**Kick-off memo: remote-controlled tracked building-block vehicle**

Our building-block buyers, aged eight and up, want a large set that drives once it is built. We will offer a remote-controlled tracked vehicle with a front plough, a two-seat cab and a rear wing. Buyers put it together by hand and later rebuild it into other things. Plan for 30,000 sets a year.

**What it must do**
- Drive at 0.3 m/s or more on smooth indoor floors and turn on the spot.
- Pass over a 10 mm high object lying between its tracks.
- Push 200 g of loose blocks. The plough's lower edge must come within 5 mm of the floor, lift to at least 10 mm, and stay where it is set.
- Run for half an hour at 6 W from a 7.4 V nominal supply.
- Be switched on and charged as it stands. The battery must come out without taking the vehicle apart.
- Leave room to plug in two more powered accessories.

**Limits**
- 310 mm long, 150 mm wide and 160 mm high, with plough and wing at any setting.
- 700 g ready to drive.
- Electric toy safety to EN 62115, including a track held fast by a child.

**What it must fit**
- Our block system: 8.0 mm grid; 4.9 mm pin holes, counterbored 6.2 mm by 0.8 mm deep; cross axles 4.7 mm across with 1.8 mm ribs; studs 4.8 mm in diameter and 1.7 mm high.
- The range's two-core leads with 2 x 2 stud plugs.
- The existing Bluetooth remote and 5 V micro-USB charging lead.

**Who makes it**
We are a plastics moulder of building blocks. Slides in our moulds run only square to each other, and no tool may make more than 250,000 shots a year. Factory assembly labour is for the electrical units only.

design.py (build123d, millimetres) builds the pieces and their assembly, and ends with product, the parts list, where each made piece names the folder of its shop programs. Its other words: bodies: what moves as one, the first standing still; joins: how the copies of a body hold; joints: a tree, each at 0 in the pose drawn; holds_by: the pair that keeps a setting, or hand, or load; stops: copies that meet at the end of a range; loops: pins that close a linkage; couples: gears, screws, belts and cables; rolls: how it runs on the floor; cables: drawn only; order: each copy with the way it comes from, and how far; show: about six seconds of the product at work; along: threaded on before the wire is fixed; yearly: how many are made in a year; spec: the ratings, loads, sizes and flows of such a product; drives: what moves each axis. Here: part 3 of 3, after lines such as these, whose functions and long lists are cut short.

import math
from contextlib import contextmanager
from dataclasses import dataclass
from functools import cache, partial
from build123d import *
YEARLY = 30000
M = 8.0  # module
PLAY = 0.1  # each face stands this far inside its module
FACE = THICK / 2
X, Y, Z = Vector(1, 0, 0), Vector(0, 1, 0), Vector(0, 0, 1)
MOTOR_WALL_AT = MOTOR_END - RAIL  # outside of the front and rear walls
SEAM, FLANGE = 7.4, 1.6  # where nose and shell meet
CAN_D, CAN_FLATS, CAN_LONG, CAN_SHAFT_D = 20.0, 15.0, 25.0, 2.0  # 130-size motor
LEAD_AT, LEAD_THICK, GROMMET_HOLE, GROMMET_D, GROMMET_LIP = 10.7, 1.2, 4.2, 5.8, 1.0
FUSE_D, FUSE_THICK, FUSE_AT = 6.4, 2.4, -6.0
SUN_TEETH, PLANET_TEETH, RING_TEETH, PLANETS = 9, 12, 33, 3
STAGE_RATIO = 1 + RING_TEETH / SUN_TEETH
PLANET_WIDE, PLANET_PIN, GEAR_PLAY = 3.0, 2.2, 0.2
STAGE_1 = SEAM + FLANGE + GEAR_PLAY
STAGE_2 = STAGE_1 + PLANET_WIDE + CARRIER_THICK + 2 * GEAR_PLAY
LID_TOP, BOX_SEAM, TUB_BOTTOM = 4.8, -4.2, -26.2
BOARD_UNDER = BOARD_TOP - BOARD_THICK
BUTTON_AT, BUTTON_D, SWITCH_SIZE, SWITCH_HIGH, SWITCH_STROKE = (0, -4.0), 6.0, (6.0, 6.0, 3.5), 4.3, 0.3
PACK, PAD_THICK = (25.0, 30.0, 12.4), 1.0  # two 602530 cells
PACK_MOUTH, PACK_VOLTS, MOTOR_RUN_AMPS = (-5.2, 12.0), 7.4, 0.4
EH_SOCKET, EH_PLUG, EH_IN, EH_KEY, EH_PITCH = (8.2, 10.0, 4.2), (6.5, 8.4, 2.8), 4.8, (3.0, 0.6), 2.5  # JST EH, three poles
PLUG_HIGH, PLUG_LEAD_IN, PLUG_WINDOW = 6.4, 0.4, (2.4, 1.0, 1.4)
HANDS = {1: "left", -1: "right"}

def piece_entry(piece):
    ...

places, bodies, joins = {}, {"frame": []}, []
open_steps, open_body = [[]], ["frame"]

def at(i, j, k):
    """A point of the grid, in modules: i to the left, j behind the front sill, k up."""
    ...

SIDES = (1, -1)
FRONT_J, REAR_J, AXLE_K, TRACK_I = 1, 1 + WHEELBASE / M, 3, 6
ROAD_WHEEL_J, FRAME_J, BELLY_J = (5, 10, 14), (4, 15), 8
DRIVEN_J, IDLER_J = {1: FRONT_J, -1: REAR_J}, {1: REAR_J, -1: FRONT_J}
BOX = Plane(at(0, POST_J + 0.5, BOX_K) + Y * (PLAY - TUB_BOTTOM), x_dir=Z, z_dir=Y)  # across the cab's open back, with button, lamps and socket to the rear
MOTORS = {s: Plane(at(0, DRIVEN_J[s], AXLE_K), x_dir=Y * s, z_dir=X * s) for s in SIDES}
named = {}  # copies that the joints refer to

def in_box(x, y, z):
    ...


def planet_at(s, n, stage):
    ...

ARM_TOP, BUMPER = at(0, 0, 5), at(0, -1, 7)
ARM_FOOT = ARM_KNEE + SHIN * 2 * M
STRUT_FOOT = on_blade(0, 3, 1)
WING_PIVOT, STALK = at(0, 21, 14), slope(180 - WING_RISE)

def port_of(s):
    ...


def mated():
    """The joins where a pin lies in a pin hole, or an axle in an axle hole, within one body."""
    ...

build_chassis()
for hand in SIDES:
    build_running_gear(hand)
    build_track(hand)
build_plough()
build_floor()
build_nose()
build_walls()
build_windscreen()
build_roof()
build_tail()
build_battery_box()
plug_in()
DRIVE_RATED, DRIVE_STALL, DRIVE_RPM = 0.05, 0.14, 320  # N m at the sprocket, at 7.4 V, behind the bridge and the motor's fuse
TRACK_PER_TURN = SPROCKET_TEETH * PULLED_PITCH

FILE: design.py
PLOUGH_RANGE, WING_RANGE = [-35, 22], [-107, 74]


def hinge(name, point, on="frame", **more):
    return {"name": name, "type": "hinge", "on": on, "moves": name, "at": tuple(point), "axis": tuple(X), **more}


def track_joints(s):
    side = HANDS[s]
    yield hinge(f"{side} drive", at(TRACK_I * s, DRIVEN_J[s], AXLE_K))
    yield hinge(f"{side} idler", at(TRACK_I * s, IDLER_J[s], AXLE_K))
    for n, j in enumerate(ROAD_WHEEL_J):
        yield hinge(f"{side} road wheel {n + 1}", at(8 * s, j, 1))
    yield hinge(f"{side} rotor", MOTORS[s].origin)
    yield hinge(f"{side} carrier", MOTORS[s].from_local_coords(Z * STAGE_2))
    for stage, level, carrier in ((1, STAGE_1, "carrier"), (2, STAGE_2, "drive")):
        for n in range(PLANETS):
            yield hinge(f"{side} planet {stage}{n + 1}", planet_at(s, n, level + PLANET_WIDE / 2), f"{side} {carrier}")


def road_wheels():
    return [[f"{HANDS[s]} road wheel {n + 1}", named[s, "road", j]] for s in SIDES for n, j in enumerate(ROAD_WHEEL_J)]


def track_couples(s):
    side, planet = HANDS[s], -RING_TEETH / PLANET_TEETH
    for stage, carrier, sun_joint, sun in ((2, "drive", "carrier", named[s, "carrier"]), (1, "carrier", "rotor", named[s, "sun"])):
        for n in range(PLANETS):
            yield {"follows": f"{side} planet {stage}{n + 1}", "drive": f"{side} {carrier}", "ratio": planet, "planet": True, "between": [named[s, stage, n], named[s, "ring"]]}
        yield {"follows": f"{side} {sun_joint}", "drive": f"{side} {carrier}", "ratio": STAGE_RATIO, "planet": True, "between": [sun, named[s, stage, 0]]}


def in_plane(plane, *points):
    """(point, direction, way across) from a plane's own axes."""
    return [(plane.from_local_coords(p), *[plane.from_local_coords(v) - plane.origin for v in ways]) for p, *ways in points]


def core(points, aside=0.0, d=LEAD_THICK, finish="black rubber"):
    """A wire through (point, direction, way across), so far to one side."""
    return {"d": d, "finish": finish, "through": [["frame", tuple(p + across * aside), tuple(way)] for p, way, across in points]}


LEAD_BEND, LEAD_INSIDE, LEAD_OUTSIDE, LEAD_RISES = 3.2 * LEAD_THICK, 17.0, 34.0, 12.5 * M


def motor_lead(s):
    """Out through the grommet and the frame's open window, up in front of the battery box and round its end to the plug.
    One core starts at a terminal of the can, the other at the fuse, whose second leg goes to the other terminal."""
    bend, back, out, half = LEAD_BEND, -MOTOR_WALL_AT - GROMMET_LIP, -X * s, (LEAD_THICK + PLAY) / 2
    terminal, fuse, plug = SEAM - CAN_LONG + 2, FUSE_AT - FUSE_D / 2, port_of(s) + out * FACE + Y * PLUG_HIGH / 2
    foot, side = out * LEAD_INSIDE + Y * LEAD_RISES + Z * MOTORS[s].origin.Z, out * LEAD_OUTSIDE + Z * plug.Z
    way = in_plane(MOTORS[s], ((LEAD_AT, 0, back), -Z, Y), ((LEAD_AT + bend, 0, back - bend), X, Y), ((LEAD_AT + 2 * bend, 0, back), Z, Y), ((LEAD_AT + 2 * bend + 5, 0, -LEAD_INSIDE), X, Y))
    way += [(foot - Y * s * M, Y * s, X), (foot + Z * M, Z, X), (foot + Z * 3 * M, Z, X), (side + Y * LEAD_RISES - Z * M, Z, X), (side + Y * (LEAD_RISES + M), Y, X),
            (side + Y * (plug.Y - bend), Y, Z), (side + Y * plug.Y - out * bend, -out, Z), (plug, -out, Z)]
    for start, aside in ((terminal, -half), (fuse, half)):
        yield core(in_plane(MOTORS[s], ((LEAD_AT, 0, start), -Z, Y)) + way, aside)
    yield core(in_plane(MOTORS[s], *[((CAN_D / 2, 0, z), -Z, Y) for z in (fuse + 1, terminal)]), 2.4, 0.5, "tin")


def pack_lead():
    """From the pack's far end back over it to the socket: long enough to plug in while the box is open."""
    (x, y), level, end, bend = PACK_MOUTH, BOARD_UNDER - EH_SOCKET[2] / 2, -PACK[1] / 2, LEAD_BEND
    run, turn = level - 1, M - (x + EH_PLUG[0] - EH_IN) - 2
    way = in_plane(BOX, ((M, end, run - 2 * bend), -Y, X), ((M, end - bend, run - bend), Z, X), ((M, end, run), Y, X),
                   ((M, y - turn, run), Y, X), ((M - turn, y, level), -X, Y), ((M - turn - 2, y, level), -X, Y))
    return [core(way, n * EH_PITCH) for n in (-1, 0, 1)]


def drive(distance, seconds):
    turn = round(360 * distance / TRACK_PER_TURN)
    return {"move": {f"{side} {wheel}": turn for side in HANDS.values() for wheel in ("drive", "idler")}, "seconds": seconds}


product = {
    "name": "Remote-controlled tracked building-block vehicle",
    "yearly": YEARLY,
    "pieces": {piece: piece_entry(piece) for piece in places},
    "bodies": bodies,
    "joins": joins + mated(),
    "joints": [
        *[joint for s in SIDES for joint in track_joints(s)],
        hinge("plough arms", ARM_TOP, range=PLOUGH_RANGE, holds_by=[named[1, "frame", "pin"], named[1, "arm top"]]),
        hinge("plough blade", ARM_FOOT, "plough arms", holds_by=[named[-1, "plough blade", "pin"], named[-1, "arm foot"]]),
        hinge("struts", STRUT_FOOT, "plough blade"),
        hinge("wing", WING_PIVOT, range=WING_RANGE, holds_by=[named["wing pin"], named["stalk"]]),
        {"name": "power button", "type": "slide", "on": "frame", "moves": "power button", "at": tuple(in_box(*BUTTON_AT, LID_TOP)), "axis": tuple(-BOX.z_dir), "range": [0, SWITCH_STROKE], "holds_by": ["Switch-1", "Switch plunger-1"]},
    ],
    "stops": [{"joint": "plough arms", "at": end, "between": pair} for end, pair in zip(PLOUGH_RANGE, ([named["blade"], named[1, "strut foot"]], [named[-1, "arm top"], named[1, "shell"]]))],
    "loops": [{"between": ["struts", "frame"], "at": tuple(BUMPER), "axis": tuple(X)}],
    "couples": [couple for s in SIDES for couple in track_couples(s)],
    "drives": [{"joint": f"{HANDS[s]} drive", "by": [named[s, "can"], named[s, "shaft"]], "rated": DRIVE_RATED, "peak": DRIVE_STALL, "speed": DRIVE_RPM * 6} for s in SIDES],
    "rolls": {"along": tuple(-Y), "wheels": [["left drive", named[1, "sprocket", "drive"]], *road_wheels()], "driven_by": "left drive"},
    # Pack rail: two lithium-polymer cells, 7.4 V, 4.5 A, by the pack lead and its 3 A plug to BT1 and a 1.25 A resettable fuse; it feeds both bridges and the regulator.
    # Port rail: the pack rail behind Q1, for lamps or a servo on the ports' supply pins; it is dead while the box is switched off.
    # Logic rail: regulator U2, 3.3 V, 0.25 A, for the Bluetooth module and the two lamps. Charge rail: micro-USB J1, 5 V, 1 A, into charger U5.
    # Left motor: bridge U3, port B, front lead. Right motor: bridge U4, port D, rear lead. Each runs on 0.4 A and stalls at 1.05 A (1.2 A on a full pack)
    # behind its bridge, which gives 2 A; the PTC on its can then cuts the current within half a minute, until the track is freed.
    # Power button: SW1 on the module's wake input; switched off, the module puts both bridges to sleep. The pack's thermistor goes to U5.
    # The remote control and the charging lead are loose accessories in the carton, not parts of the vehicle; they are left out
    "cables": [*motor_lead(1), *motor_lead(-1), *pack_lead()],
    "order": open_steps[0],
    "show": [
        {"move": {"power button": SWITCH_STROKE}, "seconds": 0.3},
        {"move": {"power button": 0, "plough arms": -30, "wing": 40}, "seconds": 0.8},
        drive(200, 1.5),
        {"move": {"plough arms": 15, "wing": 0}, "seconds": 0.7},
        drive(350, 1.2),
        {"move": {"plough arms": 0}, "seconds": 0.4},
        drive(0, 1.6),
    ],
    "spec": {"size": [272, 136, 128], "grams": 600, "volts": PACK_VOLTS, "watts": 6, "run_hours": 0.5},
}
